**Hand-over after the visit: heated towel rail for bathrooms**

The customer sells bathroom goods through DIY chains and online. Many of his buyers rent and can't run new wiring, so he wants an electric towel rail that plugs in. It should stand on the floor or hang on a tiled wall, as the buyer chooses, with everything for both in the box. He plans on 50,000 a year.

What he asks for:
- Five level bars, as he sells rails by bar count, with 150 mm clear between them.
- Standing: at most 600 mm wide, 1,100 mm high and 400 mm deep.
- Hung: at most 120 mm out from the wall, with 50 mm free behind the bars to thread a towel. It takes ordinary 4 mm wall screws, and must come off for cleaning without disturbing them.
- At most 3.5 kg with cord and both mountings, so that anyone can carry it.
- 230 V, earthed German and French sockets, at most 120 W.
- Bare bars at 45 to 60 °C in a room at 20 °C.
- Left on under thick folded towels, it must limit its own heat, stay below 110 °C and recover by itself. A second safeguard must stand behind the first.
- 5 kg of wet towels on any bar without lasting bend.
- Standing, it stays upright on a 10° slope in any direction, empty or with those 5 kg on the top bar.
- Splash-proof to IP24, and safe to EN 60335-2-43. The switch is on the rail and shows when it is on.

Factory cost should stay under 17 euros, packing aside.

Our side: we are a household-appliance maker with a press shop, tube and wire working, welding, a paint line, plastics and rubber moulding, and final assembly with electrical testing. Outside we can call on die casters, extruders, turners, glass and electronics firms, and the usual cable, switch and fastener houses.

**Design reasoning**

**How much warm surface 100 W needs**

A bare tube in still air loses roughly 13.5 W per m² and kelvin. The brief allows a rise of 25 to 40 K. At 100 W, 0.227 m² of surface gives 100 / (0.227 × 13.5) = 33 K, or 53 °C in a 20 °C room. A heater 10% over its rating still draws only 110 W.

The loads are 50 N of towels on any bar and, standing, about 26 N of the rail's own weight. With the towels on the top bar, the centre of gravity lies some 770 mm above the floor. Tipping therefore matters as much as strength.

**Five bars from one tube**

A ladder of two uprights and five rungs needs ten welded joints, and a heating cable can't run through it in one length. I bend a single tube to and fro instead. It is 24 mm across and 3.01 m long, with nine bends.

The bars are 195 mm apart, which leaves 171 mm clear between them. Half-circle ends of 97.5 mm radius would leave 291 mm of straight bar. Two quarter bends of 68 mm radius leave 350 mm, with 59 mm of straight between them for the bender to grip.

The frame is 510 mm wide. At the permitted 600 mm the tube grows to about 3.4 m and the rise falls to 29 K; a cable 10% under its rating then leaves the bars at about 46 °C, with only 1 K in hand.

The wall is 1 mm. With 50 N at one end of a bar and the support at the other, the stress is 50 N × 486 mm / 399 mm³ = 61 MPa, against a yield of 235 MPa in mild steel S235. A 1.5 mm wall in rail and feet adds 1.0 kg and takes the product to 3.9 kg, over the limit. Stainless tube would need no paint, but it costs more, so the rail is mild steel, powder coated.

**Dry heat, with every end at one mouth**

A fluid filling spreads heat well. The bore holds 1.1 litres, though, and a nine-tenths fill brings the product to about 3.8 kg. It also needs a tight, pressure-safe tube. A dry silicone heating cable weighs 112 g. It runs to the far end and back, 5.9 m in all, so both tails finish at the lower mouth and the top end needs only a cap. At 529 ohms it gives 230² / 529 = 100 W.

**Towels that trap the heat**

The thin wall carries heat only some √(50 × 0.001 / 13.5) = 0.06 m along a bare bar, and the middles of neighbouring bars are 0.62 m apart along the tube. One thermostat can't guard them all. Each bar gets its own bimetal thermostat, opening at 85 °C, all wired in series. Silicone holders snap onto both cable strands and press the guard on the opposite wall, so it reads the tube and not the cable.

The second safeguard is a 128 °C thermal fuse beside each thermostat, as a single one would guard its own bar only. Each holds 113 °C for good and should see 90 °C at most, so it keeps its rating in normal use.

**The housing on the lowest bar**

The controls sit round the tube's lower mouth, where the cord has the shortest way to the floor. At the top they would add weight where it tips the rail. Two PC-ABS half shells, 36 mm across and 125 mm long, close on the tube. A hollow peg in each stands in a 6 mm hole in the tube and takes pull and twist.

One silicone gasket seals both tube and seam: its collar is squeezed 19% and its strip 25%. O-rings seal the four screws, and a soft cover seals the lit rocker switch. The cord turns inside a spout at the back on a 23 mm radius, and a nylon clamp takes its pull. Earth goes to a bare stainless tab welded to the tube.

**Standing on two arches**

A steel base plate of 339 × 276 mm, only 3 mm thick, weighs 2.2 kg and takes the product over the mass limit. Two feet of the same tube, bent on the same die, spread 339 mm front to back. Their toes lie 155 mm from the centre, and 155 / 770 gives about 11° of slope. At the full 1,100 mm of height this would drop to just under 10°.

Sideways the right foot decides, and it stands against the housing. The lowest bar therefore reaches 203 mm to the right of the centre, which puts that foot 150 mm out: 150 / 770 gives 11°. A bar 40 mm shorter would leave the foot at 110 mm, good for only 8°, and 5 kg centred more than some 55 mm outside it would tip the rail even on a level floor.

Each foot is held by one M5 × 40 screw, which draws a steel sleeve through the foot against a boss welded under the bar. Steel meets steel, so no tube is crushed. At 3 kN of preload the joint resists 3 kN × 5.7 mm = 17 Nm, as the boss's face has a radius of 5.7 mm inside its chamfer. At the point of tipping the two feet together see 76 N × 155 mm = 12 Nm. A nylon saddle with crossed seats between foot and bar stops the foot from swivelling.

**Hanging, and coming off again**

A one-piece bracket would have to be screwed to the wall behind the rail. I split it: a plate goes on the wall, and a hollow post is screwed to a boss on the rail. The posts plug into the plates and are locked by three M4 set screws, so the wall screws stay untouched. The bar's axis is 76 mm from the wall.

**Making 50,000 a year**

- Rail and feet: draw bent on one die, bosses, earth tab and sleeves welded on, then powder coated. Threads, contact faces and the tab are masked.
- Bosses: 250,000 a year pays for cold heading, with drilling, tapping and coping after it. Foot sleeves are sawn from thick tube.
- Saddles, plates, posts and cord clamp: injection moulded in glass-filled nylon. The shells are moulded too, parted on the tube's axis with their holes along the pull.
- End caps in EPDM; gasket, switch cover, bush and holders in silicone: compression moulded.
- Earth tab: stamped.

Switch, cable, guards, terminals, grommet, cord with plug, and fasteners are bought in.

**Order of assembly**

1. Bend, drill, weld and coat.
2. Make up cable, guards and holders on the bench, and draw them through the tube.
3. Press in the mouth bush, push on the top cap with sealant, and stretch the gasket's collar onto the tube.
4. Fit grommet, cord and clamp to the rear shell, set it on the tube and tighten the earth nut.
5. Snap the covered switch into the front shell, push on the terminals and drive the four shell screws.
6. Test power, earth and insulation, and cap the feet. The buyer fits feet or brackets.

**Check against the brief**

- Five bars, 150 mm clear: met; 171 mm, and 165 mm above the housing. Only the capped end hangs into the top gap, at its left edge.
- Standing size: met; 551 × 952 × 339 mm, with 600 × 1,100 × 400 mm allowed.
- Hung: met; 96 mm out of at most 120 mm, 64 mm free behind the bars and 58 mm behind the housing. Only the cord's entry and the brackets leave less than 50 mm. Plates take 4 mm screws, and three set screws free the rail. Six wall screws with plugs and a 2 mm hex key go in the box.
- Mass: met; about 2.9 kg against 3.5 kg.
- Supply and power: met; 230 V, CEE 7/7 plug, 100 W where 120 W may be drawn.
- Bare bars: 53 °C by the sum above; to be tested.
- Under towels: estimated at up to 94 °C, under a folded towel at a bar's end, where 110 °C is the limit; to be tested. The thermostats reset themselves.
- Second safeguard: **missed in part**. Each bar has its own fuse, but the fuses sit 43 K above the thermostats. Any bar with a stuck thermostat could reach an estimated 113 °C under 16 mm of folded towel, and its fuse would not open. Changing a fuse means drawing out the harness. Before release the fuses need a rating that opens before 110 °C yet outlasts normal cycling; it is to be settled by test, perhaps with cooler thermostats.
- 5 kg on any bar: met in the tube at 61 MPa; the stress in the thin wall under the bosses, at some 6 Nm per foot, is to be worked out and then tested.
- 10° slope: met by the sums above empty and with centred towels, **missed** with towels off centre. Empty, the rail stands to about 19° sideways and fore and aft. With 5 kg on the top bar it stands to about 11° fore and aft and toward the housing. All this is with the towels centred. On 10° toward the housing, 5 kg more than (150 − 770 × tan 10°) × 76 / 50 = 22 mm off centre tips it. On 10° the other way, more than 46 mm does. Both feet must stand further out, or the customer must say whether centred towels will do. On a level floor 5 kg may sit 26 × 150 / 50 = 78 mm outside the right foot, past the straight bar.
- IP24 and EN 60335-2-43: to be tested.
- Switch on the rail, lit when on: met. It breaks one pole only.
- Cost: not costed; parts and labour are to be added up against the 17 euros before release. Mild steel, one bending die for rail and feet, and five like caps serve it.

One weakness lies outside the targets: a level pull of about 26 N × 155 / 940 = 4 N on the top bar tips the empty rail forward, and about as much tips it toward the housing. Even at 3.5 kg and 400 mm deep it would take only about 7 N, so larger feet can't cure it. A label on the front shell, left of the switch, and the instructions in the box are therefore to tell buyers to hang it on its wall brackets wherever a child could pull at it. Words don't hold it up, so the hazard stays open: we have yet to ask the customer whether he wants a wall tie for standing use.

The model doesn't yet include the new fuse rating: all five fuses in it open at 128 °C. It also lacks the label, the instructions, and the wall screws, plugs and hex key.

design.py (build123d, millimetres) builds the pieces and their assembly, and ends with product, the parts list, where each made piece names the folder of its shop programs. Its other words: bodies: what moves as one, the first standing still; joins: how the copies of a body hold; joints: a tree, each at 0 in the pose drawn; holds_by: the pair that keeps a setting, or hand, or load; stops: copies that meet at the end of a range; cables: drawn only; order: each copy with the way it comes from, and how far; show: about six seconds of the product at work; along: threaded on before the wire is fixed; prop: only held or worked on; in_place: wound, tied or threaded where it sits; carries: the load of its use; yearly: how many are made in a year; spec: the ratings, loads, sizes and flows of such a product.

FILE: design.py
"""Electric towel rail, 230 V 100 W: one bent tube with a dry heating cable, on feet or wall brackets."""
from math import cos, pi, radians, sin, tan

from build123d import *


DRAFT = 1
ON_FLOOR = (Align.CENTER, Align.CENTER, Align.MIN)

# Serpentine
TUBE_D, BEND_R = 24, 68
TUBE_WALL = 1
TUBE_R, BORE_R = TUBE_D / 2, TUBE_D / 2 - TUBE_WALL
SEAT_R = TUBE_R + 0.1  # room for the powder coat
BARS, PITCH, SPAN, BAR_Z = 5, 195, 486, 160
TOP_Z = BAR_Z + (BARS - 1) * PITCH
END_X, END_DROP = -239, 106
MOUTH_X = 203

# Bosses for feet and brackets, welded on the outside of the tube
BOSS_D, BOSS_L, BOSS_BASE_D, BOSS_BASE_ZS, BOSS_EDGE = 12, 15, 15, (-2.2, 2), 0.3
BOSS_THREAD, BOSS_CORE = (5, 10.5), (4.2, 12.5)  # M5, blind: diameter and depth
BOSS_CLEAR, BOSS_REACH = BOSS_D + 0.4, TUBE_R + BOSS_L

# Feet and caps
FOOT_XS = (-166, 150)
FOOT_CROWN, FOOT_ANGLE = 76, 50  # the arch's side view
SADDLE_W, SADDLE_H, SADDLE_LIP = 41, 44, 1.5  # the height is from axis to axis
SADDLE_D, SADDLE_WALL, SADDLE_WEB, SADDLE_DRAFT, DRAIN_D, DRAIN_PITCH = 31, 3, 2, 0.6, 5, 26
SLEEVE_WALL, SLEEVE_PROUD, SLEEVE_HOLE = 3, 2, BOSS_D + 0.1
SLEEVE_L = SADDLE_H - BOSS_REACH + TUBE_R + SLEEVE_PROUD
CAP_D, CAP_L, CAP_LIP_R = 28, 38, 0.6
CAP_R, CAP_SKIRT = CAP_D / 2, CAP_L - CAP_D / 2
CAP_BORE, CAP_DOME_WALL, CAP_BEAD, CAP_BEAD_ZS = TUBE_D - 0.8, 3.5, 0.3, (-8, -18)
FOOT_Z = BAR_Z - SADDLE_H
LEG = (FOOT_Z - CAP_R) / sin(radians(FOOT_ANGLE))
KNEE_Y = FOOT_CROWN / 2 + BEND_R * tan(radians(FOOT_ANGLE / 2))
TOE_Y = KNEE_Y + LEG * cos(radians(FOOT_ANGLE))

# Wall brackets
BRACKETS = ((-161, TOP_Z), (161, TOP_Z), (51, BAR_Z))
PLATE_W, PLATE_L, WALL_HOLE_D, WALL_HOLE_PITCH = 34, 77, 5, 54  # holes for 4 mm wall screws
SOCKET_D, CRADLE_W, CRADLE_R = 29, 34, 14.6
STAND_OFF, PLATE_T, SOCKET_H = 76, 3.5, 20
BIG_WASHER_D, BIG_WASHER_T = 15, 1.2  # ISO 7093 M5
POST_D, POST_WALL, POST_FLOOR, POST_DRAFT, CRADLE_LIP, FLARE_L, FLARE = 22, 2.5, 3, 0.5, 5, 8, 0.5
POST_L = STAND_OFF - PLATE_T
FLOOR_Z = POST_L - BOSS_REACH
# An M4 cone-point set screw in a lug of the socket locks the post
LOCK_D, LOCK_L, LOCK_CORE, LOCK_Z, LOCK_SEAT_D, LOCK_SEAT_R = 4, 10, 3.3, 14, 2, 11.1
LOCK_LUG_W, LOCK_LUG_R, LOCK_LUG_H, LOCK_LUG_CORE = 9, 19.5, 18.5, (4, 3.2, 9.5)

# Control housing: x from its left end, z outward from the seam
HOUSING_X, HOUSING_L, HOUSING_R = 171, 125, 18
SWITCH_X, FRAME, POCKET = 91.5, (29, 23), (26, 20)
WALL, RIM, RIB, RIB_X, COLLAR_R = 2.5, 3.6, 1.5, 28.5, TUBE_R + 0.2
RING_CORD, RING_GROOVE, RING_SEAT_R = 3, 4.3, 14.5  # the gasket's collar is squeezed 19% on the coated tube
RING_X = WALL + RING_GROOVE / 2
SEAM_IN, GROOVE, TONGUE, GASKET = 1.85, (1.6, 2.3), (1.3, 0.8), (1, 2)  # the gasket is squeezed 25%
PEG_X, PEG_D, PEG_HOLE = 14, 5.7, 6  # a peg of each shell stands in the tube's wall and takes pull and twist
PILLAR_XS, PILLAR_Y, PILLAR_D, WELL_D, WELL_FLOOR = (40, 114), 10, 6.8, 6, 3.2
SEAL_BORE, SEAL_CORD, SEAL_SEAT = 3, 1.2, (5.8, 0.95)  # an O-ring round each shell screw, squeezed 21%
PILLARS = [(x, side * PILLAR_Y) for x in PILLAR_XS for side in (-1, 1)]
PILOT_D, PILOT_L, SCREW_CLEAR = 2.3, 12.2, 3.2  # for 2.9 mm tapping screws
PANEL_Z, PANEL_T, LEDGE_T, BARB_ROOM = 13.5, 1.8, 1, (23, 8)  # the panel is thinned to a ledge at the switch's barbs
CUT_OUT, BEZEL, BEZEL_H = (19.4, 13), (21, 15), 2  # standard 21 x 15 rocker switch, in a panel of 1.25 to 2
SWITCH_DEPTH, TAB, TAB_PITCH, ROCK, PIVOT_Z = 11, (0.8, 4.8, 6.5), 7, 10, 0.5
ROCKER, ROCKER_BELOW = (14.6, 9.6, 4.7), 2
COVER_WALL, COVER_LIP, COVER_H = 0.9, 1.2, 6.7
TERMINAL, FLAG_L = (4.5, 7.5, 11), 10
BEZEL_Z = PANEL_Z + 0.75 * COVER_LIP  # the lip is squeezed 25%; lip and ledge are 1.9 thick

# Earth tab, cord entry and mouth bush
STRAP_X, STRAP_L, STRAP_W, STRAP_T, STRAP_CORNER = 20, 31, 6, 1.5, 1.5
EYE_L, EYE_W, STUD_D, STUD_L = 10, 10, 3, 8
STRAP_EDGE = [(STRAP_X, STRAP_W / 2), (STRAP_X + STRAP_L - EYE_L - 3, STRAP_W / 2), (STRAP_X + STRAP_L - EYE_L, EYE_W / 2), (STRAP_X + STRAP_L, EYE_W / 2)]
STRAP_OUTLINE = [(x, -y) for x, y in STRAP_EDGE] + STRAP_EDGE[::-1]
EARTH_X = STRAP_X + STRAP_L - EYE_L / 2
WASHER_T, LUG_T, LUG_REACH, LUG_H = 0.4, 0.8, 7, 7
CORD_D, CORD_BEND_R, CORD_HOLE, GROMMET_D, GROMMET_GRIP, GROMMET_BARB = 6.5, 23, 9, 12, 2.5, 1.5  # 3 cord diameters inside the bend
CLAMP_X, CLAMP_Z, CLAMP_PITCH, CLAMP_T, CLAMP_W, CLAMP_BOSS_D = 60, 1.5, 14, 3, 7, 6.5
CORD_GAP, ANVIL_PITCH, RIDGE = 5.5, 3.8, (1.2, 6, 0.5)  # the ridge kinks the cord between two anvils
CLAMP_BOSSES = [(CLAMP_X, side * CLAMP_PITCH / 2) for side in (-1, 1)]
CORD_X, CORD_Z = CLAMP_X + CLAMP_W / 2 + CORD_BEND_R, CLAMP_Z + CORD_GAP / 2
GROMMET_Z = CORD_Z + CORD_BEND_R + GROMMET_BARB
SPOUT_R, SPOUT_TAPER, SPOUT_ROOT_Z = 9, 9, 11  # the cone on the rear shell in which the cord turns
BUSH_L, BUSH_T, BUSH_HOLE, BUSH_GRIP = 4, 1.5, 6, 0.4

# Heating cable: two strands on the front of the bore, which close in toward the splices
CABLE_D, CABLE_Y, CABLE_SPREAD, CABLE_X, CABLE_DROP = 4, -5.75, 6.85, 120, 75
TAIL_D, TAIL_L, TAIL_SPREAD, TAIL_SWERVE, LEAD_D = 1.5, 6, 3.2, 22, 1.8
SPLICE_D, SPLICE_LAP, SPLICE_X = 6, 10, CABLE_X + TAIL_SWERVE
TAIL_X, SPLICE_L = SPLICE_X + SPLICE_LAP, 2 * (SPLICE_LAP + TAIL_L)
# Guards: a thermostat in the middle of each bar and a fuse beside it, each held on the back of the bore
GUARD_D, GUARD_L, FUSE_X, TOWEL_BAR = 6, 30, -45, 3
GUARD_Y, TOWEL_BAR_Z = BORE_R - GUARD_D / 2, BAR_Z + TOWEL_BAR * PITCH
GUARDS = [(x, BAR_Z + bar * PITCH) for x in (0, FUSE_X) for bar in range(BARS)]
HOLDER_L, HOLDER_R, HUB_R, HUB_WALL, CUP_WALL, CUP_GRIP, HOLDER_PRESS = 8, 10.5, 6.5, 1.5, 1.2, 0.1, 0.3
PLUG_D, PLUG_AT = 37, (172, 360)

# Towels
TOWEL_W, TOWEL_T = 280, 4
SMALL_TOWEL_X, SMALL_TOWEL_DROP, LARGE_TOWEL_X, LARGE_TOWEL_DROP = -197, 337, -94, 432


def serpentine_line(start_x=MOUTH_X, drop=END_DROP):
    """The tube's centre line, from the housing up to the capped end."""
    corners = [(start_x, BAR_Z)]
    for bar in range(BARS - 1):
        x = SPAN / 2 * (1 if bar % 2 else -1)
        corners += [(x, BAR_Z + bar * PITCH), (x, BAR_Z + (bar + 1) * PITCH)]
    with BuildLine(Plane.XZ) as line:
        FilletPolyline(*corners, (END_X, TOP_Z), (END_X, TOP_Z - drop), radius=BEND_R)
    return line.wire()


def tube_along(path):
    with BuildPart() as tube:
        with BuildSketch(Plane(path @ 0, z_dir=path % 0)):
            Circle(TUBE_R)
            Circle(BORE_R, mode=Mode.SUBTRACT)
        sweep(path=path)
    return tube.part


def make_serpentine():
    # Its only holes lie inside the sealed housing
    with BuildPart() as tube:
        add(tube_along(serpentine_line()))
        with Locations((HOUSING_X + PEG_X, 0, BAR_Z)):
            Cylinder(PEG_HOLE / 2, 2 * TUBE_D, rotation=(90, 0, 0), mode=Mode.SUBTRACT)
    return tube.part


def boss_outline():
    """The headed boss's half section, as (radius, height over the tube's crown)."""
    (low, high), base, r, e = BOSS_BASE_ZS, BOSS_BASE_D / 2, BOSS_D / 2, BOSS_EDGE
    return [(0, low), (base - e, low), (base, low + e), (base, high - e), (base - e, high), (r + e, high), (r, high + e), (r, BOSS_L - e), (r - e, BOSS_L), (0, BOSS_L)]


def make_boss():
    # Its wide base is coped to the tube
    with BuildPart() as boss:
        add(turned(*boss_outline()))
        with Locations((0, 0, -TUBE_R)):
            Cylinder(TUBE_R, 2 * BOSS_BASE_D, rotation=(0, 90, 0), mode=Mode.SUBTRACT)
        with Locations((0, 0, BOSS_L)):
            for d, depth in (BOSS_THREAD, BOSS_CORE):
                Hole(d / 2, depth)
    return boss.part


def make_foot():
    with BuildLine(Plane.YZ) as line:
        toe_z = CAP_R - FOOT_Z
        FilletPolyline((-TOE_Y, toe_z), (-KNEE_Y, 0), (KNEE_Y, 0), (TOE_Y, toe_z), radius=BEND_R)
    with BuildPart() as foot:
        add(tube_along(line.wire()))
        Cylinder(SLEEVE_HOLE / 2, 2 * TUBE_D, mode=Mode.SUBTRACT)
    return foot.part


def make_sleeve():
    # Welded through the foot's crown; the foot screw draws it against the boss, steel on steel
    with BuildPart() as sleeve:
        with BuildSketch():
            Circle(BOSS_D / 2)
            Circle(BOSS_D / 2 - SLEEVE_WALL, mode=Mode.SUBTRACT)
        extrude(amount=SLEEVE_L)
    return sleeve.part


def make_end_cap():
    """For the rail's top end and the four toes; two beads grip and seal, and the tube's end bears on the step under the dome."""
    with BuildPart() as cap:
        with BuildSketch(Plane.XZ):
            Circle(CAP_R)
            Circle(CAP_R - CAP_DOME_WALL, mode=Mode.SUBTRACT)
            Rectangle(CAP_R, CAP_R, align=Align.MIN, mode=Mode.INTERSECT)
            with Locations((CAP_BORE / 2, -CAP_SKIRT)):
                Rectangle(CAP_R - CAP_BORE / 2, CAP_SKIRT, align=Align.MIN)
            with Locations([(CAP_BORE / 2 - CAP_BEAD + 1, z) for z in CAP_BEAD_ZS]):
                Circle(1)
        revolve(axis=Axis.Z)
        fillet(cap.edges().group_by(Axis.Z)[0], CAP_LIP_R)
    return cap.part


def make_saddle():
    """Crossed seats for foot and bar. They keep the foot from swivelling; the boss passes through the web, which has two drains."""
    with BuildPart() as saddle:
        with BuildSketch(Plane.XY.offset(SADDLE_LIP)):
            RectangleRounded(SADDLE_W, SADDLE_D, 2)
        extrude(amount=SADDLE_H - 2 * SADDLE_LIP, taper=SADDLE_DRAFT)
        web = Plane.XY.offset(SADDLE_H / 2)
        for way in (1, -1):
            with BuildSketch(web.offset(way * SADDLE_WEB / 2)):
                RectangleRounded(SADDLE_W - 2 * SADDLE_WALL, SADDLE_D - 2 * SADDLE_WALL, 1)
            extrude(amount=way * SADDLE_H / 2, taper=-SADDLE_DRAFT, mode=Mode.SUBTRACT)
        with Locations(web):
            Hole(BOSS_CLEAR / 2, SADDLE_WEB)
            with GridLocations(DRAIN_PITCH, 0, 2, 1):
                Hole(DRAIN_D / 2, SADDLE_WEB)
        Cylinder(SEAT_R, 2 * SADDLE_D, rotation=(90, 0, 0), mode=Mode.SUBTRACT)
        with Locations((0, 0, SADDLE_H)):
            Cylinder(SEAT_R, 2 * SADDLE_W, rotation=(0, 90, 0), mode=Mode.SUBTRACT)
    return saddle.part


def wall_plate_blank():
    with BuildPart() as plate:
        with BuildSketch() as outline:
            Circle(PLATE_L / 2)
            Rectangle(PLATE_W, PLATE_L + 1, mode=Mode.INTERSECT)
            fillet(outline.vertices().filter_by(lambda v: abs(v.X) > 1), 1.5)
        extrude(amount=PLATE_T, taper=2 * DRAFT)
        with BuildSketch(Plane.XY.offset(PLATE_T)):
            Circle(SOCKET_D / 2)
        extrude(amount=SOCKET_H - PLATE_T, taper=DRAFT)
        fillet(plate.faces().filter_by(Plane.XY).sort_by(Axis.Z)[1].inner_wires()[0].edges(), 1.5)
        fillet(plate.edges().group_by(Axis.Z)[-1], 1)
        with BuildSketch(Plane.XY.offset(LOCK_LUG_H)):
            with Locations((0, LOCK_LUG_R / 2)):
                RectangleRounded(LOCK_LUG_W, LOCK_LUG_R, 1.5)
        extrude(amount=PLATE_T - LOCK_LUG_H, taper=-DRAFT)
        with BuildSketch():
            with Locations((0, (LOCK_SEAT_R + LOCK_LUG_R) / 2)):
                RectangleRounded(*LOCK_LUG_CORE[:2], 1)
        extrude(amount=LOCK_LUG_CORE[2], taper=DRAFT, mode=Mode.SUBTRACT)
        with BuildSketch(Plane.XY.offset(PLATE_T)):
            Circle(POST_D / 2 + 0.15)
        extrude(amount=SOCKET_H, taper=-POST_DRAFT, mode=Mode.SUBTRACT)
        with GridLocations(0, WALL_HOLE_PITCH, 1, 2):
            Cone(WALL_HOLE_D / 2, WALL_HOLE_D / 2 + 0.1, PLATE_T, align=ON_FLOOR, mode=Mode.SUBTRACT)
    return plate.part


def make_wall_plate():
    with BuildPart() as plate:
        add(wall_plate_blank())
        with Locations((0, 0, LOCK_Z)):
            Cylinder(LOCK_D / 2, PLATE_L, rotation=(-90, 0, 0), align=ON_FLOOR, mode=Mode.SUBTRACT)
    return plate.part


def cradle_seat(length=CRADLE_W):
    """The bar's room in a cradle, flared at its ends to clear the start of a bend."""
    half = [(CRADLE_W / 2 - FLARE_L, SEAT_R), (CRADLE_W / 2 - 1, SEAT_R + FLARE), (length / 2, SEAT_R + FLARE), (length / 2, 0)]
    with BuildPart() as seat:
        with BuildSketch():
            Polygon(*[(-x, r) for x, r in half], *half[::-1], align=None)
        revolve(axis=Axis.X)
    return Pos(0, 0, POST_L) * seat.part


def post_blank():
    with BuildPart() as post:
        with Locations((0, 0, POST_L)):
            Cylinder(CRADLE_R, CRADLE_W, rotation=(0, 90, 0))
        with BuildSketch(Plane.XY.offset(POST_L - CRADLE_LIP)):
            Rectangle(CRADLE_W - 0.1, 3 * CRADLE_R)
        extrude(amount=-CRADLE_R, taper=DRAFT, mode=Mode.INTERSECT)
        with BuildSketch():
            Circle(POST_D / 2)
        extrude(amount=POST_L - CRADLE_LIP, taper=-POST_DRAFT)
        with BuildSketch(Plane.XY.offset(FLOOR_Z)):
            Circle(BIG_WASHER_D / 2 + 0.6)
        extrude(amount=-POST_L, taper=-POST_DRAFT, mode=Mode.SUBTRACT)
        with BuildSketch(Plane.XY.offset(FLOOR_Z + POST_FLOOR)):
            Circle(POST_D / 2 + 0.5 - POST_WALL)
        extrude(amount=POST_L, taper=-POST_DRAFT, mode=Mode.SUBTRACT)
        with Locations((0, 0, FLOOR_Z)):
            Hole(BOSS_CLEAR / 2, POST_FLOOR + 1)
        add(cradle_seat(), mode=Mode.SUBTRACT)
    return post.part


def make_post():
    """Screwed to the rail from inside: the washer draws its floor down until it meets the boss. Either side takes the set screw's point."""
    with BuildPart() as post:
        add(post_blank())
        with Locations([Plane((0, side * LOCK_SEAT_R, LOCK_Z - PLATE_T), z_dir=(0, side, 0)) for side in (-1, 1)]):
            CounterSinkHole(LOCK_SEAT_D / 2, LOCK_D / 2, 2 * POST_WALL, 90)
    return post.part


def half_barrel(radius, x0, x1, half_width=2 * HOUSING_R):
    """Half a cylinder on the seam, with draft on its ends and on any flats at its sides."""
    with BuildPart() as barrel:
        with Locations(((x0 + x1) / 2, 0)):
            Cylinder(radius, x1 - x0 + 2, rotation=(0, 90, 0))
        with BuildSketch():
            with Locations(((x0 + x1) / 2, 0)):
                Rectangle(x1 - x0, 2 * half_width)
        extrude(amount=radius + 1, taper=DRAFT, mode=Mode.INTERSECT)
    return barrel.part


def seam(width, start=RING_SEAT_R - 0.1):
    """The gasket's track: from its collar, round the far end, and back."""
    length, breadth = HOUSING_L - SEAM_IN - RING_X, 2 * (HOUSING_R - SEAM_IN)
    with BuildSketch() as track:
        with Locations((RING_X + length / 2, 0)):
            RectangleRounded(length + width, breadth + width, 1.2 + width / 2)
            RectangleRounded(length - width, breadth - width, 1.2 - width / 2, mode=Mode.SUBTRACT)
        Rectangle(4 * RING_X, 2 * start, mode=Mode.SUBTRACT)
    return track.sketch


def shell_blank(pillar_d, tie):
    """What both shells share: the wall, the collar's groove, two ribs round the tube, the peg and four screw pillars."""
    inner_r, flat = HOUSING_R - WALL, HOUSING_R - RIM
    with BuildPart() as shell:
        add(half_barrel(HOUSING_R, 0, HOUSING_L))
        fillet(shell.edges().filter_by(GeomType.LINE, reverse=True), 1)
        add(half_barrel(RING_SEAT_R, WALL, WALL + RING_GROOVE), mode=Mode.SUBTRACT)
        add(half_barrel(inner_r, WALL + RING_GROOVE + RIB, RIB_X, flat), mode=Mode.SUBTRACT)
        add(half_barrel(inner_r, RIB_X + RIB, HOUSING_L - RIM, flat), mode=Mode.SUBTRACT)
        Cylinder(COLLAR_R, 2 * (MOUTH_X - HOUSING_X), rotation=(0, 90, 0), mode=Mode.SUBTRACT)
        add(bosses([(PEG_X, 0)], PEG_D, BORE_R - 0.5))
        with Locations((PEG_X, 0, BORE_R)):
            Hole(PEG_D / 2 - RIB, inner_r - BORE_R)
        add(bosses(PILLARS, pillar_d, 0))
        with BuildSketch() as ties:
            with Locations([(x, y * 1.4) for x, y in PILLARS]):
                Rectangle(tie, PILLAR_Y * 0.8)
        add(to_wall(ties.sketch))
    return shell.part


def to_wall(sketch):
    """Raises an outline inside a shell, with draft, until it ends in the wall."""
    with BuildPart() as feature:
        extrude(sketch, amount=HOUSING_R, taper=-DRAFT)
        add(half_barrel(HOUSING_R - WALL / 2, 0, HOUSING_L), mode=Mode.INTERSECT)
    return feature.part


def bosses(places, d, z):
    with BuildSketch(Plane.XY.offset(z)) as outline:
        with Locations(places):
            Circle(d / 2)
    return to_wall(outline.sketch)


def make_front_shell():
    with BuildPart() as shell:
        add(shell_blank(PILLAR_D, RIB))
        with BuildSketch(Plane.XY.offset(PANEL_Z - PANEL_T)) as pad:
            with Locations((SWITCH_X, 0)):
                RectangleRounded(*FRAME, 2)
        add(to_wall(pad.sketch))
        with BuildSketch(Plane.XY.offset(PANEL_Z)):
            with Locations((SWITCH_X, 0)):
                RectangleRounded(*FRAME, 2)
        extrude(amount=HOUSING_R + 0.2 - PANEL_Z, taper=DRAFT)
        with BuildSketch(Plane.XY.offset(PANEL_Z)):
            with Locations((SWITCH_X, 0)):
                RectangleRounded(*POCKET, 1)
        extrude(amount=HOUSING_R, taper=-DRAFT, mode=Mode.SUBTRACT)
        with Locations((SWITCH_X, 0, PANEL_Z)):
            Box(*CUT_OUT, 3 * PANEL_T, mode=Mode.SUBTRACT)
        with BuildSketch(Plane.XY.offset(PANEL_Z - LEDGE_T)):
            with Locations((SWITCH_X, 0)):
                RectangleRounded(*BARB_ROOM, 0.5)
        extrude(amount=-PANEL_T, mode=Mode.SUBTRACT)
        with Locations(PILLARS):
            Cone(PILOT_D / 2 + 0.05, PILOT_D / 2 - 0.05, PILOT_L, align=ON_FLOOR, mode=Mode.SUBTRACT)
        extrude(seam(TONGUE[0]), amount=TONGUE[1], dir=(0, 0, -1))
    return shell.part


def spout(inset):
    """The cone in which the cord turns toward the grommet, or with an inset the room inside it."""
    with BuildPart() as cone:
        with BuildSketch(Plane.XY.offset(GROMMET_Z + GROMMET_GRIP - inset)):
            with Locations((CORD_X, 0)):
                Circle(SPOUT_R - inset)
        extrude(amount=SPOUT_ROOT_Z + inset - GROMMET_Z - GROMMET_GRIP, taper=-SPOUT_TAPER)
    return cone.part

def make_rear_shell():
    # Carries the screw wells, a gap for the earth tab and its weld, and the cord's spout and anvils
    with BuildPart() as shell:
        add(spout(0))
        fillet(shell.edges().group_by(Axis.Z)[-1], 1.5)
        add(half_barrel(HOUSING_R - WALL / 2, 0, HOUSING_L), mode=Mode.SUBTRACT)
        add(shell_blank(WELL_D + 2 * RIB, 5))
        add(spout(WALL), mode=Mode.SUBTRACT)
        with Locations((CORD_X, 0, GROMMET_Z)):
            Hole(CORD_HOLE / 2, 2 * WALL)
        with Locations((RIB_X, 0, 0)):
            Box(6, STRAP_W + 4, TUBE_R + STRAP_T + 0.5, align=ON_FLOOR, mode=Mode.SUBTRACT)
        with BuildSketch(Plane.XY.offset(CLAMP_Z + CORD_GAP)) as anvils:
            with Locations((CLAMP_X, 0)), GridLocations(ANVIL_PITCH, 0, 2, 1):
                Rectangle(RIB, CLAMP_PITCH)
        add(to_wall(anvils.sketch))
        add(bosses(CLAMP_BOSSES, CLAMP_BOSS_D, CLAMP_Z))
        with Locations([(x, y, WELL_FLOOR) for x, y in PILLARS]):
            Cone(WELL_D / 2, WELL_D / 2 + 0.3, HOUSING_R, align=ON_FLOOR, mode=Mode.SUBTRACT)
            Cylinder(SCREW_CLEAR / 2, 8, mode=Mode.SUBTRACT)
        with Locations(PILLARS):
            Cylinder(SEAL_SEAT[0] / 2, SEAL_SEAT[1], align=ON_FLOOR, mode=Mode.SUBTRACT)
        with Locations([(x, y, CLAMP_Z) for x, y in CLAMP_BOSSES]):
            Cone(PILOT_D / 2 + 0.05, PILOT_D / 2 - 0.05, PILOT_L, align=ON_FLOOR, mode=Mode.SUBTRACT)
        extrude(seam(GROOVE[0], TUBE_R + RING_CORD / 2), amount=GROOVE[1], dir=(0, 0, 1), mode=Mode.SUBTRACT)
    return shell.part


def make_gasket():
    """One moulding: a collar round the tube, and the strip along the seam."""
    with BuildPart() as gasket:
        with Locations((RING_X, 0, 0)):
            Torus(TUBE_R + RING_CORD / 2, RING_CORD / 2, rotation=(0, 90, 0))
        extrude(Pos(0, 0, GROOVE[1]) * seam(GASKET[0], TUBE_R + RING_CORD / 2), amount=GASKET[1], dir=(0, 0, -1))
    return gasket.part


def make_switch_cover():
    """A soft hood over the rocker; its lip is squeezed under the bezel."""
    with BuildPart() as cover:
        with BuildSketch():
            RectangleRounded(BEZEL[0] + 2 * COVER_WALL, BEZEL[1] + 2 * COVER_WALL, 1.4)
        extrude(amount=COVER_H)
        fillet(cover.edges().group_by(Axis.Z)[-1], 1)
        with BuildSketch(Plane.XY.offset(COVER_LIP)):
            RectangleRounded(*BEZEL, 0.5)
        extrude(amount=COVER_H - COVER_LIP - COVER_WALL, mode=Mode.SUBTRACT)
        Box(*CUT_OUT, 3 * COVER_LIP, mode=Mode.SUBTRACT)
    return cover.part


def make_earth_tab():
    # Its narrow end is welded to the tube along both edges, and its eye takes the earth stud; it carries nothing else
    with BuildPart() as tab:
        with BuildSketch() as outline:
            Polygon(*STRAP_OUTLINE, align=None)
            fillet(outline.vertices(), STRAP_CORNER)
            with Locations((EARTH_X, 0)):
                Circle(STUD_D / 2, mode=Mode.SUBTRACT)
        extrude(amount=STRAP_T)
    return tab.part


def make_cord_clamp():
    with BuildPart() as clamp:
        with BuildSketch():
            SlotCenterToCenter(CLAMP_PITCH, CLAMP_W, rotation=90)
        extrude(amount=CLAMP_T, taper=DRAFT)
        with BuildSketch():
            Rectangle(*RIDGE[:2])
        extrude(amount=-RIDGE[2], taper=10 * DRAFT)
        with GridLocations(0, CLAMP_PITCH, 1, 2):
            Cylinder(SCREW_CLEAR / 2, 3 * CLAMP_T, mode=Mode.SUBTRACT)
    return clamp.part


def make_mouth_bush():
    with BuildPart() as bush:
        Cylinder(TUBE_R - 0.2, BUSH_T, align=ON_FLOOR)
        Cylinder(BORE_R + BUSH_GRIP, BUSH_T + BUSH_L, align=ON_FLOOR)
        chamfer(bush.edges().group_by(Axis.Z)[-1], 2 * BUSH_GRIP)
        with Locations((0, 0, BUSH_T)):
            Cylinder(BORE_R - 2, BUSH_L, align=ON_FLOOR, mode=Mode.SUBTRACT)
        Cylinder(BUSH_HOLE / 2, BUSH_T, align=ON_FLOOR, mode=Mode.SUBTRACT)
    return bush.part


def make_guard_holder():
    # Three cups on a springy hub: however the harness twists, the guard is pressed on the wall across the bore from the strands
    cups = [((GUARD_Y + HOLDER_PRESS, 0), GUARD_D), *[((CABLE_Y, side * CABLE_SPREAD), CABLE_D) for side in (-1, 1)]]
    with BuildPart() as holder:
        with BuildSketch() as section:
            Circle(HUB_R)
            Circle(HUB_R - HUB_WALL, mode=Mode.SUBTRACT)
            for at, d in cups:
                with Locations(at):
                    Circle(d / 2 + CUP_WALL)
                    Circle(d / 2 - CUP_GRIP, mode=Mode.SUBTRACT)
            Circle(HOLDER_R, mode=Mode.INTERSECT)
            fillet(section.vertices().filter_by(lambda v: Vector(v).length > HOLDER_R - 0.01), 0.3)
        extrude(amount=HOLDER_L / 2, both=True)
    return holder.part


# Bought parts

def turned(*outline):
    """A round part from its half section, as (radius, z)."""
    with BuildPart() as part:
        with BuildSketch(Plane.XZ):
            Polygon(*outline, align=None)
        revolve(axis=Axis.Z)
    return part.part


def pan_screw(d, length, head_d, head_h, point):
    with BuildPart() as screw:
        add(turned((0, -length), (d / 2 - point[0], -length), (d / 2, point[1] - length), (d / 2, 0), (head_d / 2, 0), (head_d / 2, head_h), (0, head_h)))
        fillet(screw.edges().filter_by(GeomType.CIRCLE).sort_by(Axis.Z)[-1], 0.55 * head_h)
        with Locations((0, 0, head_h)):
            for angle in (0, 90):
                Box(0.5 * head_d, 0.12 * head_d, head_h, rotation=(0, 0, angle), mode=Mode.SUBTRACT)
    return screw.part


def make_lock_screw():
    # ISO 4027 M4 x 10; the origin is the base of its point
    r = LOCK_D / 2
    top = LOCK_L - (r - 0.2)
    with BuildPart() as screw:
        add(turned((0, 0.2 - r), (0.2, 0.2 - r), (r, 0), (r, top), (0, top)))
        with BuildSketch(Plane.XY.offset(top)):
            RegularPolygon(1, 6, major_radius=False)
        extrude(amount=-2.5, mode=Mode.SUBTRACT)
    return screw.part


def o_ring(bore, cord):
    with BuildPart() as ring:
        Torus((bore + cord) / 2, cord / 2)
    return ring.part


def washer(bore, d, thickness):
    return turned((bore / 2, 0), (d / 2, 0), (d / 2, thickness), (bore / 2, thickness))


def make_earth_stud():
    r = STUD_D / 2
    return turned((0, 0), (r, 0), (r, STUD_L - 0.35), (r - 0.35, STUD_L), (0, STUD_L))


def make_earth_nut():
    with BuildPart() as nut:
        with BuildSketch():
            RegularPolygon(5.5 / 2, 6, major_radius=False, rotation=30)
            Circle(STUD_D / 2, mode=Mode.SUBTRACT)
        extrude(amount=2.4)
    return nut.part


def make_grommet():
    bore, neck, rim, top = CORD_D / 2 - 0.3, CORD_HOLE / 2 + 0.1, GROMMET_D / 2, GROMMET_GRIP
    return turned((bore, -GROMMET_BARB), (neck, -GROMMET_BARB), (rim - 0.5, 0), (neck, 0), (neck, top), (rim, top), (rim, top + 1.5), (bore + 1, top + 7), (bore, top + 7))


def make_earth_lug():
    with BuildPart() as lug:
        with BuildSketch():
            Circle(3)
            Rectangle(LUG_REACH, 3, align=(Align.MIN, Align.CENTER))
            Circle(SCREW_CLEAR / 2, mode=Mode.SUBTRACT)
        extrude(amount=LUG_T)
        with Locations((LUG_REACH, 0)):
            Cylinder(1.7, LUG_H, align=ON_FLOOR)
    return lug.part


def make_switch():
    """The body with bezel, snap barbs and three tabs; the floor of its pocket stops the rocker."""
    floor = PIVOT_Z - ROCKER_BELOW * cos(radians(ROCK)) - ROCKER[0] / 2 * sin(radians(ROCK))
    half, catch = CUT_OUT[0] / 2 - 0.2, PANEL_Z - LEDGE_T - BEZEL_Z
    with BuildPart() as switch:
        with BuildSketch():
            RectangleRounded(*BEZEL, 0.5)
        extrude(amount=BEZEL_H)
        with BuildSketch():
            Rectangle(2 * half, CUT_OUT[1] - 0.2)
        extrude(amount=-SWITCH_DEPTH)
        with BuildSketch(Plane.XZ):
            Polygon((-half - 0.7, catch), (-half, catch - 4), (half, catch - 4), (half + 0.7, catch), align=None)
        extrude(amount=3, both=True)
        with Locations((0, 0, floor)):
            Box(ROCKER[0] + 1.2, ROCKER[1] + 0.4, 10, align=ON_FLOOR, mode=Mode.SUBTRACT)
        with Locations((0, 0, PIVOT_Z)):
            Cylinder(1.05, ROCKER[1] + 2.4, rotation=(90, 0, 0), mode=Mode.SUBTRACT)
        with Locations((0, 0, -SWITCH_DEPTH - TAB[2])), GridLocations(TAB_PITCH, 0, 3, 1):
            Box(*TAB, align=ON_FLOOR)
    return switch.part


def make_rocker():
    with BuildPart() as rocker:
        with Locations((0, 0, -ROCKER_BELOW)):
            Box(*ROCKER, align=ON_FLOOR)
        with Locations((0, 0, ROCKER[2] - ROCKER_BELOW + 39.5)):
            Cylinder(40, 2 * ROCKER[1], rotation=(90, 0, 0), mode=Mode.SUBTRACT)
        Cylinder(1, ROCKER[1] + 2.2, rotation=(90, 0, 0))
    return rocker.part


def make_terminal():
    with BuildPart() as terminal:
        Box(*TERMINAL, align=ON_FLOOR)
        with BuildSketch(Plane.XZ):
            with Locations((0, TERMINAL[2] - TERMINAL[0] / 2)):
                Circle(TERMINAL[0] / 2 - 0.2)
        extrude(amount=FLAG_L)
        Box(TAB[0] - 0.05, TAB[1], TAB[2], align=ON_FLOOR, mode=Mode.SUBTRACT)
    return terminal.part


def make_heating_cable():
    """Runs along the front of the bore to the far end and back, with a bare tail at each end."""
    loop = serpentine_line(CABLE_X, CABLE_DROP).offset_2d(CABLE_SPREAD)
    with BuildLine(Plane.XZ) as ends:
        for side in (-1, 1):
            z = BAR_Z + side * TAIL_SPREAD
            Spline((CABLE_X, BAR_Z + side * CABLE_SPREAD), (SPLICE_X, z), tangents=((1, 0), (1, 0)))
            Line((SPLICE_X, z), (TAIL_X, z))
    path = Wire([*loop.edges().filter_by(lambda e: e.center().X < CABLE_X or e.center().Z > BAR_Z + TUBE_R), *ends.edges()])
    with BuildPart() as cable:
        with BuildSketch(Plane(path @ 0, z_dir=path % 0)):
            Circle(CABLE_D / 2)
        sweep(path=path)
        with BuildSketch(Plane.YZ.offset(TAIL_X)):
            with Locations((0, BAR_Z - TAIL_SPREAD), (0, BAR_Z + TAIL_SPREAD)):
                Circle(TAIL_D / 2)
        extrude(amount=TAIL_L)
    return cable.part


def make_splice():
    """The crimp, in a sealed sleeve that laps the cable's jacket at one end and the lead's at the other."""
    far_lap = SPLICE_L - SPLICE_LAP
    return turned((CABLE_D / 2, 0), (SPLICE_D / 2, 0), (SPLICE_D / 2, far_lap), (LEAD_D / 2 + 1, SPLICE_L), (LEAD_D / 2, SPLICE_L),
                  (LEAD_D / 2, far_lap), (TAIL_D / 2, far_lap), (TAIL_D / 2, SPLICE_LAP), (CABLE_D / 2, SPLICE_LAP))


def make_guard():
    # The fuse, 4 x 11, or a thermostat, 13.5 x 5.4 x 2.4, with the crimps of both its leads in one round insulating sleeve
    with BuildPart() as guard:
        with BuildSketch(Plane.YZ):
            Circle(GUARD_D / 2)
        extrude(amount=GUARD_L / 2, both=True)
        fillet(guard.edges().filter_by(GeomType.CIRCLE), 0.8)
    return guard.part


def make_plug():
    # CEE 7/7: pins 4.8 across, 19 long and 19 apart
    with BuildPart() as plug:
        add(turned((0, 0), (5, 0), (6.5, 20), (13, 28), (15, 46), (PLUG_D / 2, 48), (PLUG_D / 2, 66), (0, 66)))
        with Locations((0, 0, 66)), GridLocations(19, 0, 2, 1):
            Cylinder(2.4, 19, align=ON_FLOOR)
    return plug.part


def towel(inner_r, drop):
    with BuildPart() as cloth:
        with BuildSketch(Plane.YZ):
            for r, mode in ((inner_r + TOWEL_T, Mode.ADD), (inner_r, Mode.SUBTRACT)):
                Circle(r, mode=mode)
                Rectangle(2 * r, drop, align=(Align.CENTER, Align.MAX), mode=mode)
        extrude(amount=TOWEL_W)
    return cloth.part


# Places
HOUSING = Pos(HOUSING_X, 0, BAR_Z)
FRONT, REAR = HOUSING * Rot(90, 0, 0), HOUSING * Rot(-90, 0, 0)
FLIP, ALONG_X = Rot(180, 0, 0), Rot(0, 90, 0)
SWITCH = FRONT * Pos(SWITCH_X, 0, BEZEL_Z)
EARTH = REAR * Pos(EARTH_X, 0, TUBE_R) * Rot(0, 180, 0)
# The set screws of the upper brackets are reached from above, that of the lower one from below
WALL_PLACES = [Pos(x, STAND_OFF, z) * Rot(90, 0, 0 if z == TOP_Z else 180) for x, z in BRACKETS]
BOSS_PLACES = [*[Pos(x, 0, BAR_Z - TUBE_R) * FLIP for x in FOOT_XS], *[Pos(x, TUBE_R, z) * Rot(-90, 0, 0) for x, z in BRACKETS]]
SLEEVE_Z = BAR_Z - BOSS_REACH - SLEEVE_L
TOES = [Pos(x, side * TOE_Y, CAP_R) * Rot(-side * (90 + FOOT_ANGLE), 0, 0) for x in FOOT_XS for side in (-1, 1)]

if __name__ == "__main__":
    foot, cap, saddle, wall_plate, post = make_foot(), make_end_cap(), make_saddle(), make_wall_plate(), make_post()
    boss, sleeve, lock_screw, terminal, splice = make_boss(), make_sleeve(), make_lock_screw(), make_terminal(), make_splice()
    foot_screw, bracket_screw = (pan_screw(5, length, 9.5, 3.7, (0.6, 0.6)) for length in (40, 10))
    tapping_screw, screw_seal = pan_screw(2.9, 13, 5.5, 2.4, (1.15, 2.3)), o_ring(SEAL_BORE, SEAL_CORD)
    big_washer, guard, holder = washer(5.3, BIG_WASHER_D, BIG_WASHER_T), make_guard(), make_guard_holder()
    assembly = Compound(children=[
        make_serpentine(),  # Serpentine-1
        *[place * boss for place in BOSS_PLACES],  # Boss
        *[Pos(x, 0, FOOT_Z) * foot for x in FOOT_XS],  # Foot
        *[Pos(x, 0, SLEEVE_Z) * sleeve for x in FOOT_XS],  # Foot sleeve
        *[Pos(x, 0, FOOT_Z) * saddle for x in FOOT_XS],  # Saddle
        *[Pos(x, 0, SLEEVE_Z) * FLIP * foot_screw for x in FOOT_XS],  # Foot screw
        *[place * cap for place in TOES],  # End cap
        Pos(END_X, 0, TOP_Z - END_DROP) * FLIP * cap,  # End cap-5
        *[place * wall_plate for place in WALL_PLACES],  # Wall plate
        *[place * Pos(0, 0, PLATE_T) * post for place in WALL_PLACES],  # Post
        *[place * Pos(0, 0, PLATE_T + FLOOR_Z) * FLIP * big_washer for place in WALL_PLACES],  # Bracket washer
        *[place * Pos(0, 0, PLATE_T + FLOOR_Z - BIG_WASHER_T) * FLIP * bracket_screw for place in WALL_PLACES],  # Bracket screw
        *[place * Pos(0, LOCK_SEAT_R, LOCK_Z) * Rot(-90, 0, 0) * lock_screw for place in WALL_PLACES],  # Set screw
        FRONT * make_front_shell(),  # Front shell-1
        REAR * make_rear_shell(),  # Rear shell-1
        *[REAR * Pos(x, y, WELL_FLOOR) * tapping_screw for x, y in PILLARS],  # Shell screw
        *[REAR * Pos(x, y, SEAL_SEAT[1] / 2) * screw_seal for x, y in PILLARS],  # Screw seal
        REAR * make_gasket(),  # Gasket-1
        REAR * Pos(0, 0, TUBE_R) * make_earth_tab(),  # Earth tab-1
        EARTH * Pos(0, 0, -STRAP_T) * make_earth_stud(),  # Earth stud-1
        EARTH * washer(3.2, 6, WASHER_T),  # Toothed washer-1
        EARTH * Pos(0, 0, WASHER_T) * make_earth_lug(),  # Earth lug-1
        EARTH * Pos(0, 0, WASHER_T + LUG_T) * make_earth_nut(),  # Earth nut-1
        REAR * Pos(CORD_X, 0, GROMMET_Z) * make_grommet(),  # Grommet-1
        REAR * Pos(CLAMP_X, 0, CLAMP_Z) * FLIP * make_cord_clamp(),  # Cord clamp-1
        *[REAR * Pos(x, y, CLAMP_Z - CLAMP_T) * FLIP * tapping_screw for x, y in CLAMP_BOSSES],  # Clamp screw
        FRONT * Pos(SWITCH_X, 0, PANEL_Z) * make_switch_cover(),  # Switch cover-1
        SWITCH * make_switch(),  # Switch-1
        SWITCH * Pos(0, 0, PIVOT_Z) * Rot(0, -ROCK, 0) * make_rocker(),  # Rocker lamp-1
        *[SWITCH * Pos(k * TAB_PITCH, 0, -SWITCH_DEPTH) * Rot(180, 0, turn) * terminal for k, turn in ((-1, 0), (0, 0), (1, 180))],  # Terminal
        Pos(MOUTH_X + BUSH_T, 0, BAR_Z) * Rot(0, -90, 0) * make_mouth_bush(),  # Mouth bush-1
        Pos(0, CABLE_Y, 0) * make_heating_cable(),  # Heating cable-1
        *[Pos(SPLICE_X, CABLE_Y, BAR_Z + side * TAIL_SPREAD) * ALONG_X * splice for side in (1, -1)],  # Splice
        *[Pos(x, GUARD_Y, z) * guard for x, z in GUARDS[:BARS]],  # Thermostat
        *[Pos(x, GUARD_Y, z) * guard for x, z in GUARDS[BARS:]],  # Thermal fuse
        *[Pos(x, 0, z) * Plane.YZ.location * holder for x, z in GUARDS],  # Guard holder
        Pos(*PLUG_AT, PLUG_D / 2) * Rot(-90, 0, 0) * make_plug(),  # Plug-1
        Pos(SMALL_TOWEL_X, 0, TOWEL_BAR_Z) * towel(TUBE_R, SMALL_TOWEL_DROP),  # Small towel-1
        Pos(LARGE_TOWEL_X, 0, TOWEL_BAR_Z) * towel(TUBE_R + TOWEL_T, LARGE_TOWEL_DROP),  # Large towel-1
    ])


def wire(colour, *points, d=LEAD_D):
    """A lead through points that are given from the lowest bar's axis."""
    spots = [Vector(x, y, z + BAR_Z) for x, y, z in points]
    ways = [(b - a).normalized() for a, b in zip(spots, spots[1:])]
    ways = [ways[0], *[(a + b).normalized() for a, b in zip(ways, ways[1:])], ways[-1]]
    return {"d": d, "finish": colour, "through": [["frame", list(p), list(w)] for p, w in zip(spots, ways)]}


def along_bore(start, end, y):
    """Points for a lead, between two distances from the tube's mouth."""
    line, steps = serpentine_line(), max(1, round(abs(end - start) / 25))
    spots = [line.position_at(start + (end - start) * k / steps, position_mode=PositionMode.LENGTH) for k in range(steps + 1)]
    return [(p.X, y, p.Z - BAR_Z) for p in spots]


def copies(name, count, first=1):
    return [f"{name}-{k}" for k in range(first, first + count)]


def made(folder, material, finish):
    return {"folder": folder, "material": material, "finish": finish}


def put(names, way, travel):
    return {"put": names, "from": way, "travel": travel}


LIVE_X, LOAD_X, NEUTRAL_X = (HOUSING_X + SWITCH_X + k * TAB_PITCH for k in (-1, 0, 1))
SHEATH_X, ENTRY_X, LUG_X = HOUSING_X + CLAMP_X - 6, HOUSING_X + CORD_X, HOUSING_X + EARTH_X - LUG_REACH
CORD_BEND = [(ENTRY_X - CORD_BEND_R * (1 - sin(radians(a))), CORD_Z + CORD_BEND_R * (1 - cos(radians(a))), 0) for a in range(0, 91, 15)]
BAR_TO_BAR, SPLICE_END = SPAN + PITCH - (4 - pi) * BEND_R, SPLICE_X + SPLICE_L
# Along the tube from its mouth; it runs left in the lowest bar, right in the next, and so on
GUARD_RUNS = sorted(MOUTH_X + (x if (z - BAR_Z) // PITCH % 2 else -x) + (z - BAR_Z) / PITCH * BAR_TO_BAR for x, z in GUARDS)
LAST_RUN = GUARD_RUNS[-1] + GUARD_L / 2
FLAG_Y, CORE_D = SWITCH_DEPTH + TERMINAL[2] - TERMINAL[0] / 2 - BEZEL_Z, 2.3
UP, DOWN, BACK, FORE, RIGHT = [0, 0, 1], [0, 0, -1], [0, 1, 0], [0, -1, 0], [1, 0, 0]
ROCKER_SWITCH = "rocker switch 21 x 15 250 V 6 A, with neon lamp 0.2 W"

product = {
    "name": "Electric towel rail",
    "yearly": 50000,
    "pieces": {
        "Serpentine": made("serpentine", "mild steel S235", "black paint"),
        "Foot": made("foot", "mild steel S235", "black paint"),
        "Boss": made("boss", "cold-heading steel C10C", "black paint"),
        "Foot sleeve": made("foot_sleeve", "mild steel S235", "black paint"),
        "Saddle": made("saddle", "PA6-GF30", "black plastic"),
        "End cap": made("end_cap", "rubber EPDM", "black rubber"),
        "Wall plate": made("wall_plate", "PA6-GF30", "black plastic"),
        "Post": made("post", "PA6-GF30", "black plastic"),
        "Front shell": made("front_shell", "PC-ABS V0", "black plastic"),
        "Rear shell": made("rear_shell", "PC-ABS V0", "black plastic"),
        "Gasket": made("gasket", "silicone", "black rubber"),  # 40 Shore A
        "Switch cover": made("switch_cover", "silicone", "#404040 clear"),
        "Mouth bush": made("mouth_bush", "silicone", "white rubber"),
        "Cord clamp": made("cord_clamp", "PA6-GF30", "black plastic"),

        "Guard holder": made("guard_holder", "silicone", "white rubber"),  # 50 Shore A

        "Earth tab": made("earth_tab", "stainless steel 304", "stainless steel"),
        "Foot screw": {"bought": "ISO7045 M5x40"},
        "Bracket screw": {"bought": "ISO7045 M5x10"},
        "Set screw": {"bought": "cone-point set screw ISO 4027, M4 x 10", "material": "stainless steel 304", "finish": "stainless steel",
                      "threads": [{"male": True, "d": LOCK_D, "pitch": 0.7, "from": [0, 0, 0], "to": [0, 0, LOCK_L - LOCK_D / 2 + 0.2]}]},
        "Bracket washer": {"bought": "large washer ISO 7093, 5.3 x 15 x 1.2", "material": "mild steel S235", "finish": "zinc steel"},
        "Shell screw": {"bought": "TAPPING 2.9x13", "material": "stainless steel 304"},
        "Clamp screw": {"bought": "TAPPING 2.9x13"},
        "Earth stud": {"bought": "STUD M3x8", "material": "stainless steel 420"},  # hardened, to clinch in stainless sheet
        "Earth nut": {"bought": "ISO4032 M3"},
        "Screw seal": {"bought": "ORING 3x1.2", "material": "silicone"},
        "Toothed washer": {"bought": "toothed lock washer DIN 6798 A 3.2", "material": "spring steel", "finish": "zinc steel"},
        "Earth lug": {"bought": "ring terminal M3, angled, for 0.75 mm2", "material": "brass C260", "finish": "brass", "grams": 0.5},
        "Grommet": {"bought": "cord grommet for a 9 mm hole and 6.5 mm cord", "material": "rubber EPDM", "finish": "black rubber", "grams": 1},
        "Switch": {"bought": ROCKER_SWITCH, "material": "PA6", "finish": "black plastic", "grams": 4},
        "Rocker lamp": {"bought": ROCKER_SWITCH, "material": "PC", "finish": "dark grey plastic", "grams": 1},  # the rocker, with the lamp inside it
        "Terminal": {"bought": "insulated flag terminal 4.8 x 0.8", "material": "brass C260", "finish": "white plastic", "grams": 0.8},
        "Heating cable": {"bought": "silicone heating cable 230 V 100 W, 529 ohms, 5.9 m, rated 200 C", "material": "silicone", "finish": "white rubber", "grams": 112},
        "Splice": {"bought": "butt crimp 0.5 mm2 in an adhesive-lined heat-shrink sleeve, 175 C", "material": "PTFE", "finish": "white plastic", "grams": 1},
        "Thermal fuse": {"bought": "sleeved thermal fuse 128 C 250 V 10 A", "finish": "white plastic", "grams": 1.5},  # holds 113 C for good
        "Thermostat": {"bought": "sleeved bimetal thermostat 85 C 250 V 5 A, normally closed", "finish": "white plastic", "grams": 2},
        "Plug": {"bought": "mains plug CEE 7/7 with cord H05VV-F 3G0.75, 1.5 m", "material": "PVC", "finish": "black plastic", "grams": 130},
        "Small towel": {"bought": "cotton hand towel", "material": "fabric", "finish": "#a0a0a0 fabric", "grams": 120, "prop": True},
        "Large towel": {"bought": "cotton bath towel", "material": "fabric", "finish": "#a8a8a8 fabric", "grams": 200, "prop": True},
    },
    "bodies": {"frame": ["Serpentine-1"], "rocker": ["Rocker lamp-1"]},
    "joins": [
        # TIG, in a jig, before the powder coat; the stainless tab with 309L filler
        *[[name, "Serpentine-1", "weld"] for name in (*copies("Boss", 5), "Earth tab-1")],
        *[[f"Foot sleeve-{k}", f"Foot-{k}", "weld"] for k in (1, 2)],
        # The rail's cap also has sealant
        *[[f"End cap-{k}", tube, "press"] for k, tube in enumerate(("Foot-1", "Foot-1", "Foot-2", "Foot-2", "Serpentine-1"), 1)],
        ["Mouth bush-1", "Serpentine-1", "press"],
        ["Grommet-1", "Rear shell-1", "press"],  # buttoned into its hole
        ["Earth stud-1", "Earth tab-1", "press"],  # self-clinching
        ["Switch-1", "Front shell-1", "snap"],
        *[[name, "Switch-1", "press"] for name in copies("Terminal", 3)],  # sprung receptacles with a detent
        *[[name, "Heating cable-1", "crimp"] for name in copies("Splice", 2)],
        *[[f"Guard holder-{k}", held, "snap"] for k, guard in enumerate((*copies("Thermostat", BARS), *copies("Thermal fuse", BARS)), 1) for held in (guard, "Heating cable-1")],
        ["Small towel-1", "Serpentine-1", "rests"],
        ["Large towel-1", "Small towel-1", "rests"],
    ],
    # The switch's own over-centre spring holds the rocker at either end
    "joints": [{"name": "switch", "type": "hinge", "on": "frame", "moves": "rocker", "at": list((SWITCH * Pos(0, 0, PIVOT_Z)).position),
                "axis": UP, "range": [0, 2 * ROCK], "holds_by": ["Rocker lamp-1", "Switch-1"]}],
    "stops": [{"joint": "switch", "at": at, "between": ["Rocker lamp-1", "Switch-1"]} for at in (0, 2 * ROCK)],
    "cables": [
        # Mains cord, from the clamp out of the back and down behind the right foot
        wire("black rubber", (SHEATH_X, CORD_Z, 0), *CORD_BEND, (ENTRY_X, 42, 0), (245, 75, -4), (210, 110, -12), (175, 140, -24),
             (158, 188, -65), (162, 230, -135), (166, 290, CORD_D / 2 - BAR_Z), (PLUG_AT[0], PLUG_AT[1] - 15, PLUG_D / 2 - BAR_Z), (*PLUG_AT, PLUG_D / 2 - BAR_Z), d=CORD_D),
        # Its cores: live and neutral to the switch; earth, green and yellow, to the lug in a loop, so that it is the last to pull tight
        wire("brown plastic", (SHEATH_X, CORD_Z, 1.3), (220, -1, 3), (226, -7, 4), (236, -7, 5), (247, -4, 9), (LIVE_X - 3, 2, 12.5), (LIVE_X, FLAG_Y, FLAG_L), d=CORE_D),
        wire("blue plastic", (SHEATH_X, CORD_Z, -1.3), (220, -1, -3), (226, -7, -4), (236, -7, -5), (250, 0, -9), (NEUTRAL_X - 4, 4, -12), (NEUTRAL_X, FLAG_Y + 0.5, -FLAG_L), d=CORE_D),
        wire("green plastic", (SHEATH_X, CORD_Z, 0), (221, 0, 0), (225, -5, 0), (242, -5, 0), (245, -8.5, 0), (242, -12, 0), (216, -12, 0), (LUG_X, -5, 0),
             (LUG_X, TUBE_R - WASHER_T - LUG_H, 0), d=CORE_D),
        # Silicone leads: from the switch up through all the guards in series, down through the holders' hubs to the heating cable, and back to neutral
        wire("brown rubber", (LOAD_X, FLAG_Y, FLAG_L), (LOAD_X - 2, 0, 12.5), (245, -7, 10), (225, -10, 6), (212, -3, 2.9), (MOUTH_X + 2, 0, 1.5), (MOUTH_X - 5, 1, 1.2),
             *along_bore(30, GUARD_RUNS[0] - GUARD_L / 2, GUARD_Y)),
        *[wire("brown rubber", *along_bore(a + GUARD_L / 2, b - GUARD_L / 2, GUARD_Y)) for a, b in zip(GUARD_RUNS, GUARD_RUNS[1:])],
        wire("brown rubber", *along_bore(LAST_RUN, LAST_RUN + 6, GUARD_Y), *along_bore(LAST_RUN + 6, MOUTH_X - SPLICE_END - 7, 1),
             (SPLICE_END + 7, CABLE_Y, TAIL_SPREAD), (SPLICE_END, CABLE_Y, TAIL_SPREAD), (TAIL_X + TAIL_L, CABLE_Y, TAIL_SPREAD)),
        wire("blue rubber", (TAIL_X + TAIL_L, CABLE_Y, -TAIL_SPREAD), (SPLICE_END, CABLE_Y, -TAIL_SPREAD), (185, -5, -3), (MOUTH_X - 5, -1, -1.2), (MOUTH_X + 2, -1, -1.5), (212, -3, -2.9),
             (225, -10, -6), (245, -7, -10), (NEUTRAL_X - 3, 0, -12.5), (NEUTRAL_X, FLAG_Y - 1, -FLAG_L)),
    ],
    "order": [
        {"put": ["Serpentine-1"]},
        put(copies("Boss", 2), DOWN, 20), put(copies("Boss", 3, 3), BACK, 20),
        {"group": "earth", "steps": [{"put": ["Earth tab-1"]}, put(["Earth stud-1"], BACK, 10)]}, put(["@earth"], BACK, 15),
        # The harness is made up on the bench, dusted with talc and pulled through the clear bore on a draw wire
        {"group": "harness", "steps": [{"put": ["Heating cable-1"]}, put(copies("Guard holder", len(GUARDS)), BACK, 20),
                                       put([*copies("Thermostat", BARS), *copies("Thermal fuse", BARS)], BACK, 10), put(copies("Splice", 2), RIGHT, 20)]},
        {"put": ["@harness"], "along": "Serpentine-1"},
        put(["Mouth bush-1"], RIGHT, 35), put(["End cap-5"], DOWN, 30),
        put(["Gasket-1"], RIGHT, 55),  # its collar is stretched over the earth tab
        # The plug comes moulded on the cord, which goes through the grommet before the clamp is screwed down
        put(["Plug-1"], UP, 40),
        {"group": "rear", "steps": [{"put": ["Rear shell-1"]}, put(["Grommet-1"], BACK, 15), put(["Cord clamp-1"], FORE, 10),
                                    put(copies("Clamp screw", 2), FORE, 15), put(copies("Screw seal", 4), FORE, 10)]},
        put(["@rear"], BACK, 30),
        put(["Toothed washer-1"], FORE, 30), put(["Earth lug-1"], FORE, 30), put(["Earth nut-1"], FORE, 30),
        {"group": "switch", "steps": [{"put": ["Switch-1", "Rocker lamp-1"]}, put(["Switch cover-1"], FORE, 10)]},
        {"group": "front", "steps": [{"put": ["Front shell-1"]}, put(["@switch"], FORE, 30), put(copies("Terminal", 3), BACK, 15)]},
        put(["@front"], FORE, 35), put(copies("Shell screw", 4), BACK, 30),
        put(copies("Post", 3), BACK, 30), put(copies("Bracket washer", 3), BACK, 50), put(copies("Bracket screw", 3), BACK, 60),
        # The plates go on the wall first; the rail is then plugged into them and locked
        put(copies("Wall plate", 3), BACK, 20), put(copies("Set screw", 2), UP, 15), put(["Set screw-3"], DOWN, 15),
        put(copies("Saddle", 2), DOWN, 20),
        *[step for k in (0, 1) for step in (
            {"group": f"foot {k + 1}", "steps": [{"put": [f"Foot-{k + 1}"]}, put([f"Foot sleeve-{k + 1}"], UP, 30),
                                                 *[put([f"End cap-{n + 1}"], list(Plane(TOES[n]).z_dir), 30) for n in (2 * k, 2 * k + 1)]]},
            put([f"@foot {k + 1}"], DOWN, 30))],
        put(copies("Foot screw", 2), DOWN, 60),
        # The towels are draped over their bar
        {"put": ["Small towel-1"], "in_place": "threaded"}, {"put": ["Large towel-1"], "in_place": "threaded"},
    ],
    "show": [{"move": {"switch": 2 * ROCK}, "seconds": 1}, {"light": True, "seconds": 3.5}, {"move": {"switch": 0}, "seconds": 1}, {"light": False, "seconds": 0.5}],
    "carries": [{"on": ["Serpentine-1"], "newtons": 50}],
    # The cable runs some 30 K over the tube: 85 C on a bare rail, 125 C under a folded towel at the end of any bar
    # The guards follow the wall within some 5 K: 58 C on a bare rail, 90 C at most while a thermostat cycles
    "spec": {"volts": 230, "watts": 100, "ip": 24, "hot": {"Heating cable-1": 125},
             "loads": [{"joint": "switch", "newtons": 8}, {"on": "Cord clamp-1", "newtons": 60, "way": RIGHT}]},
}
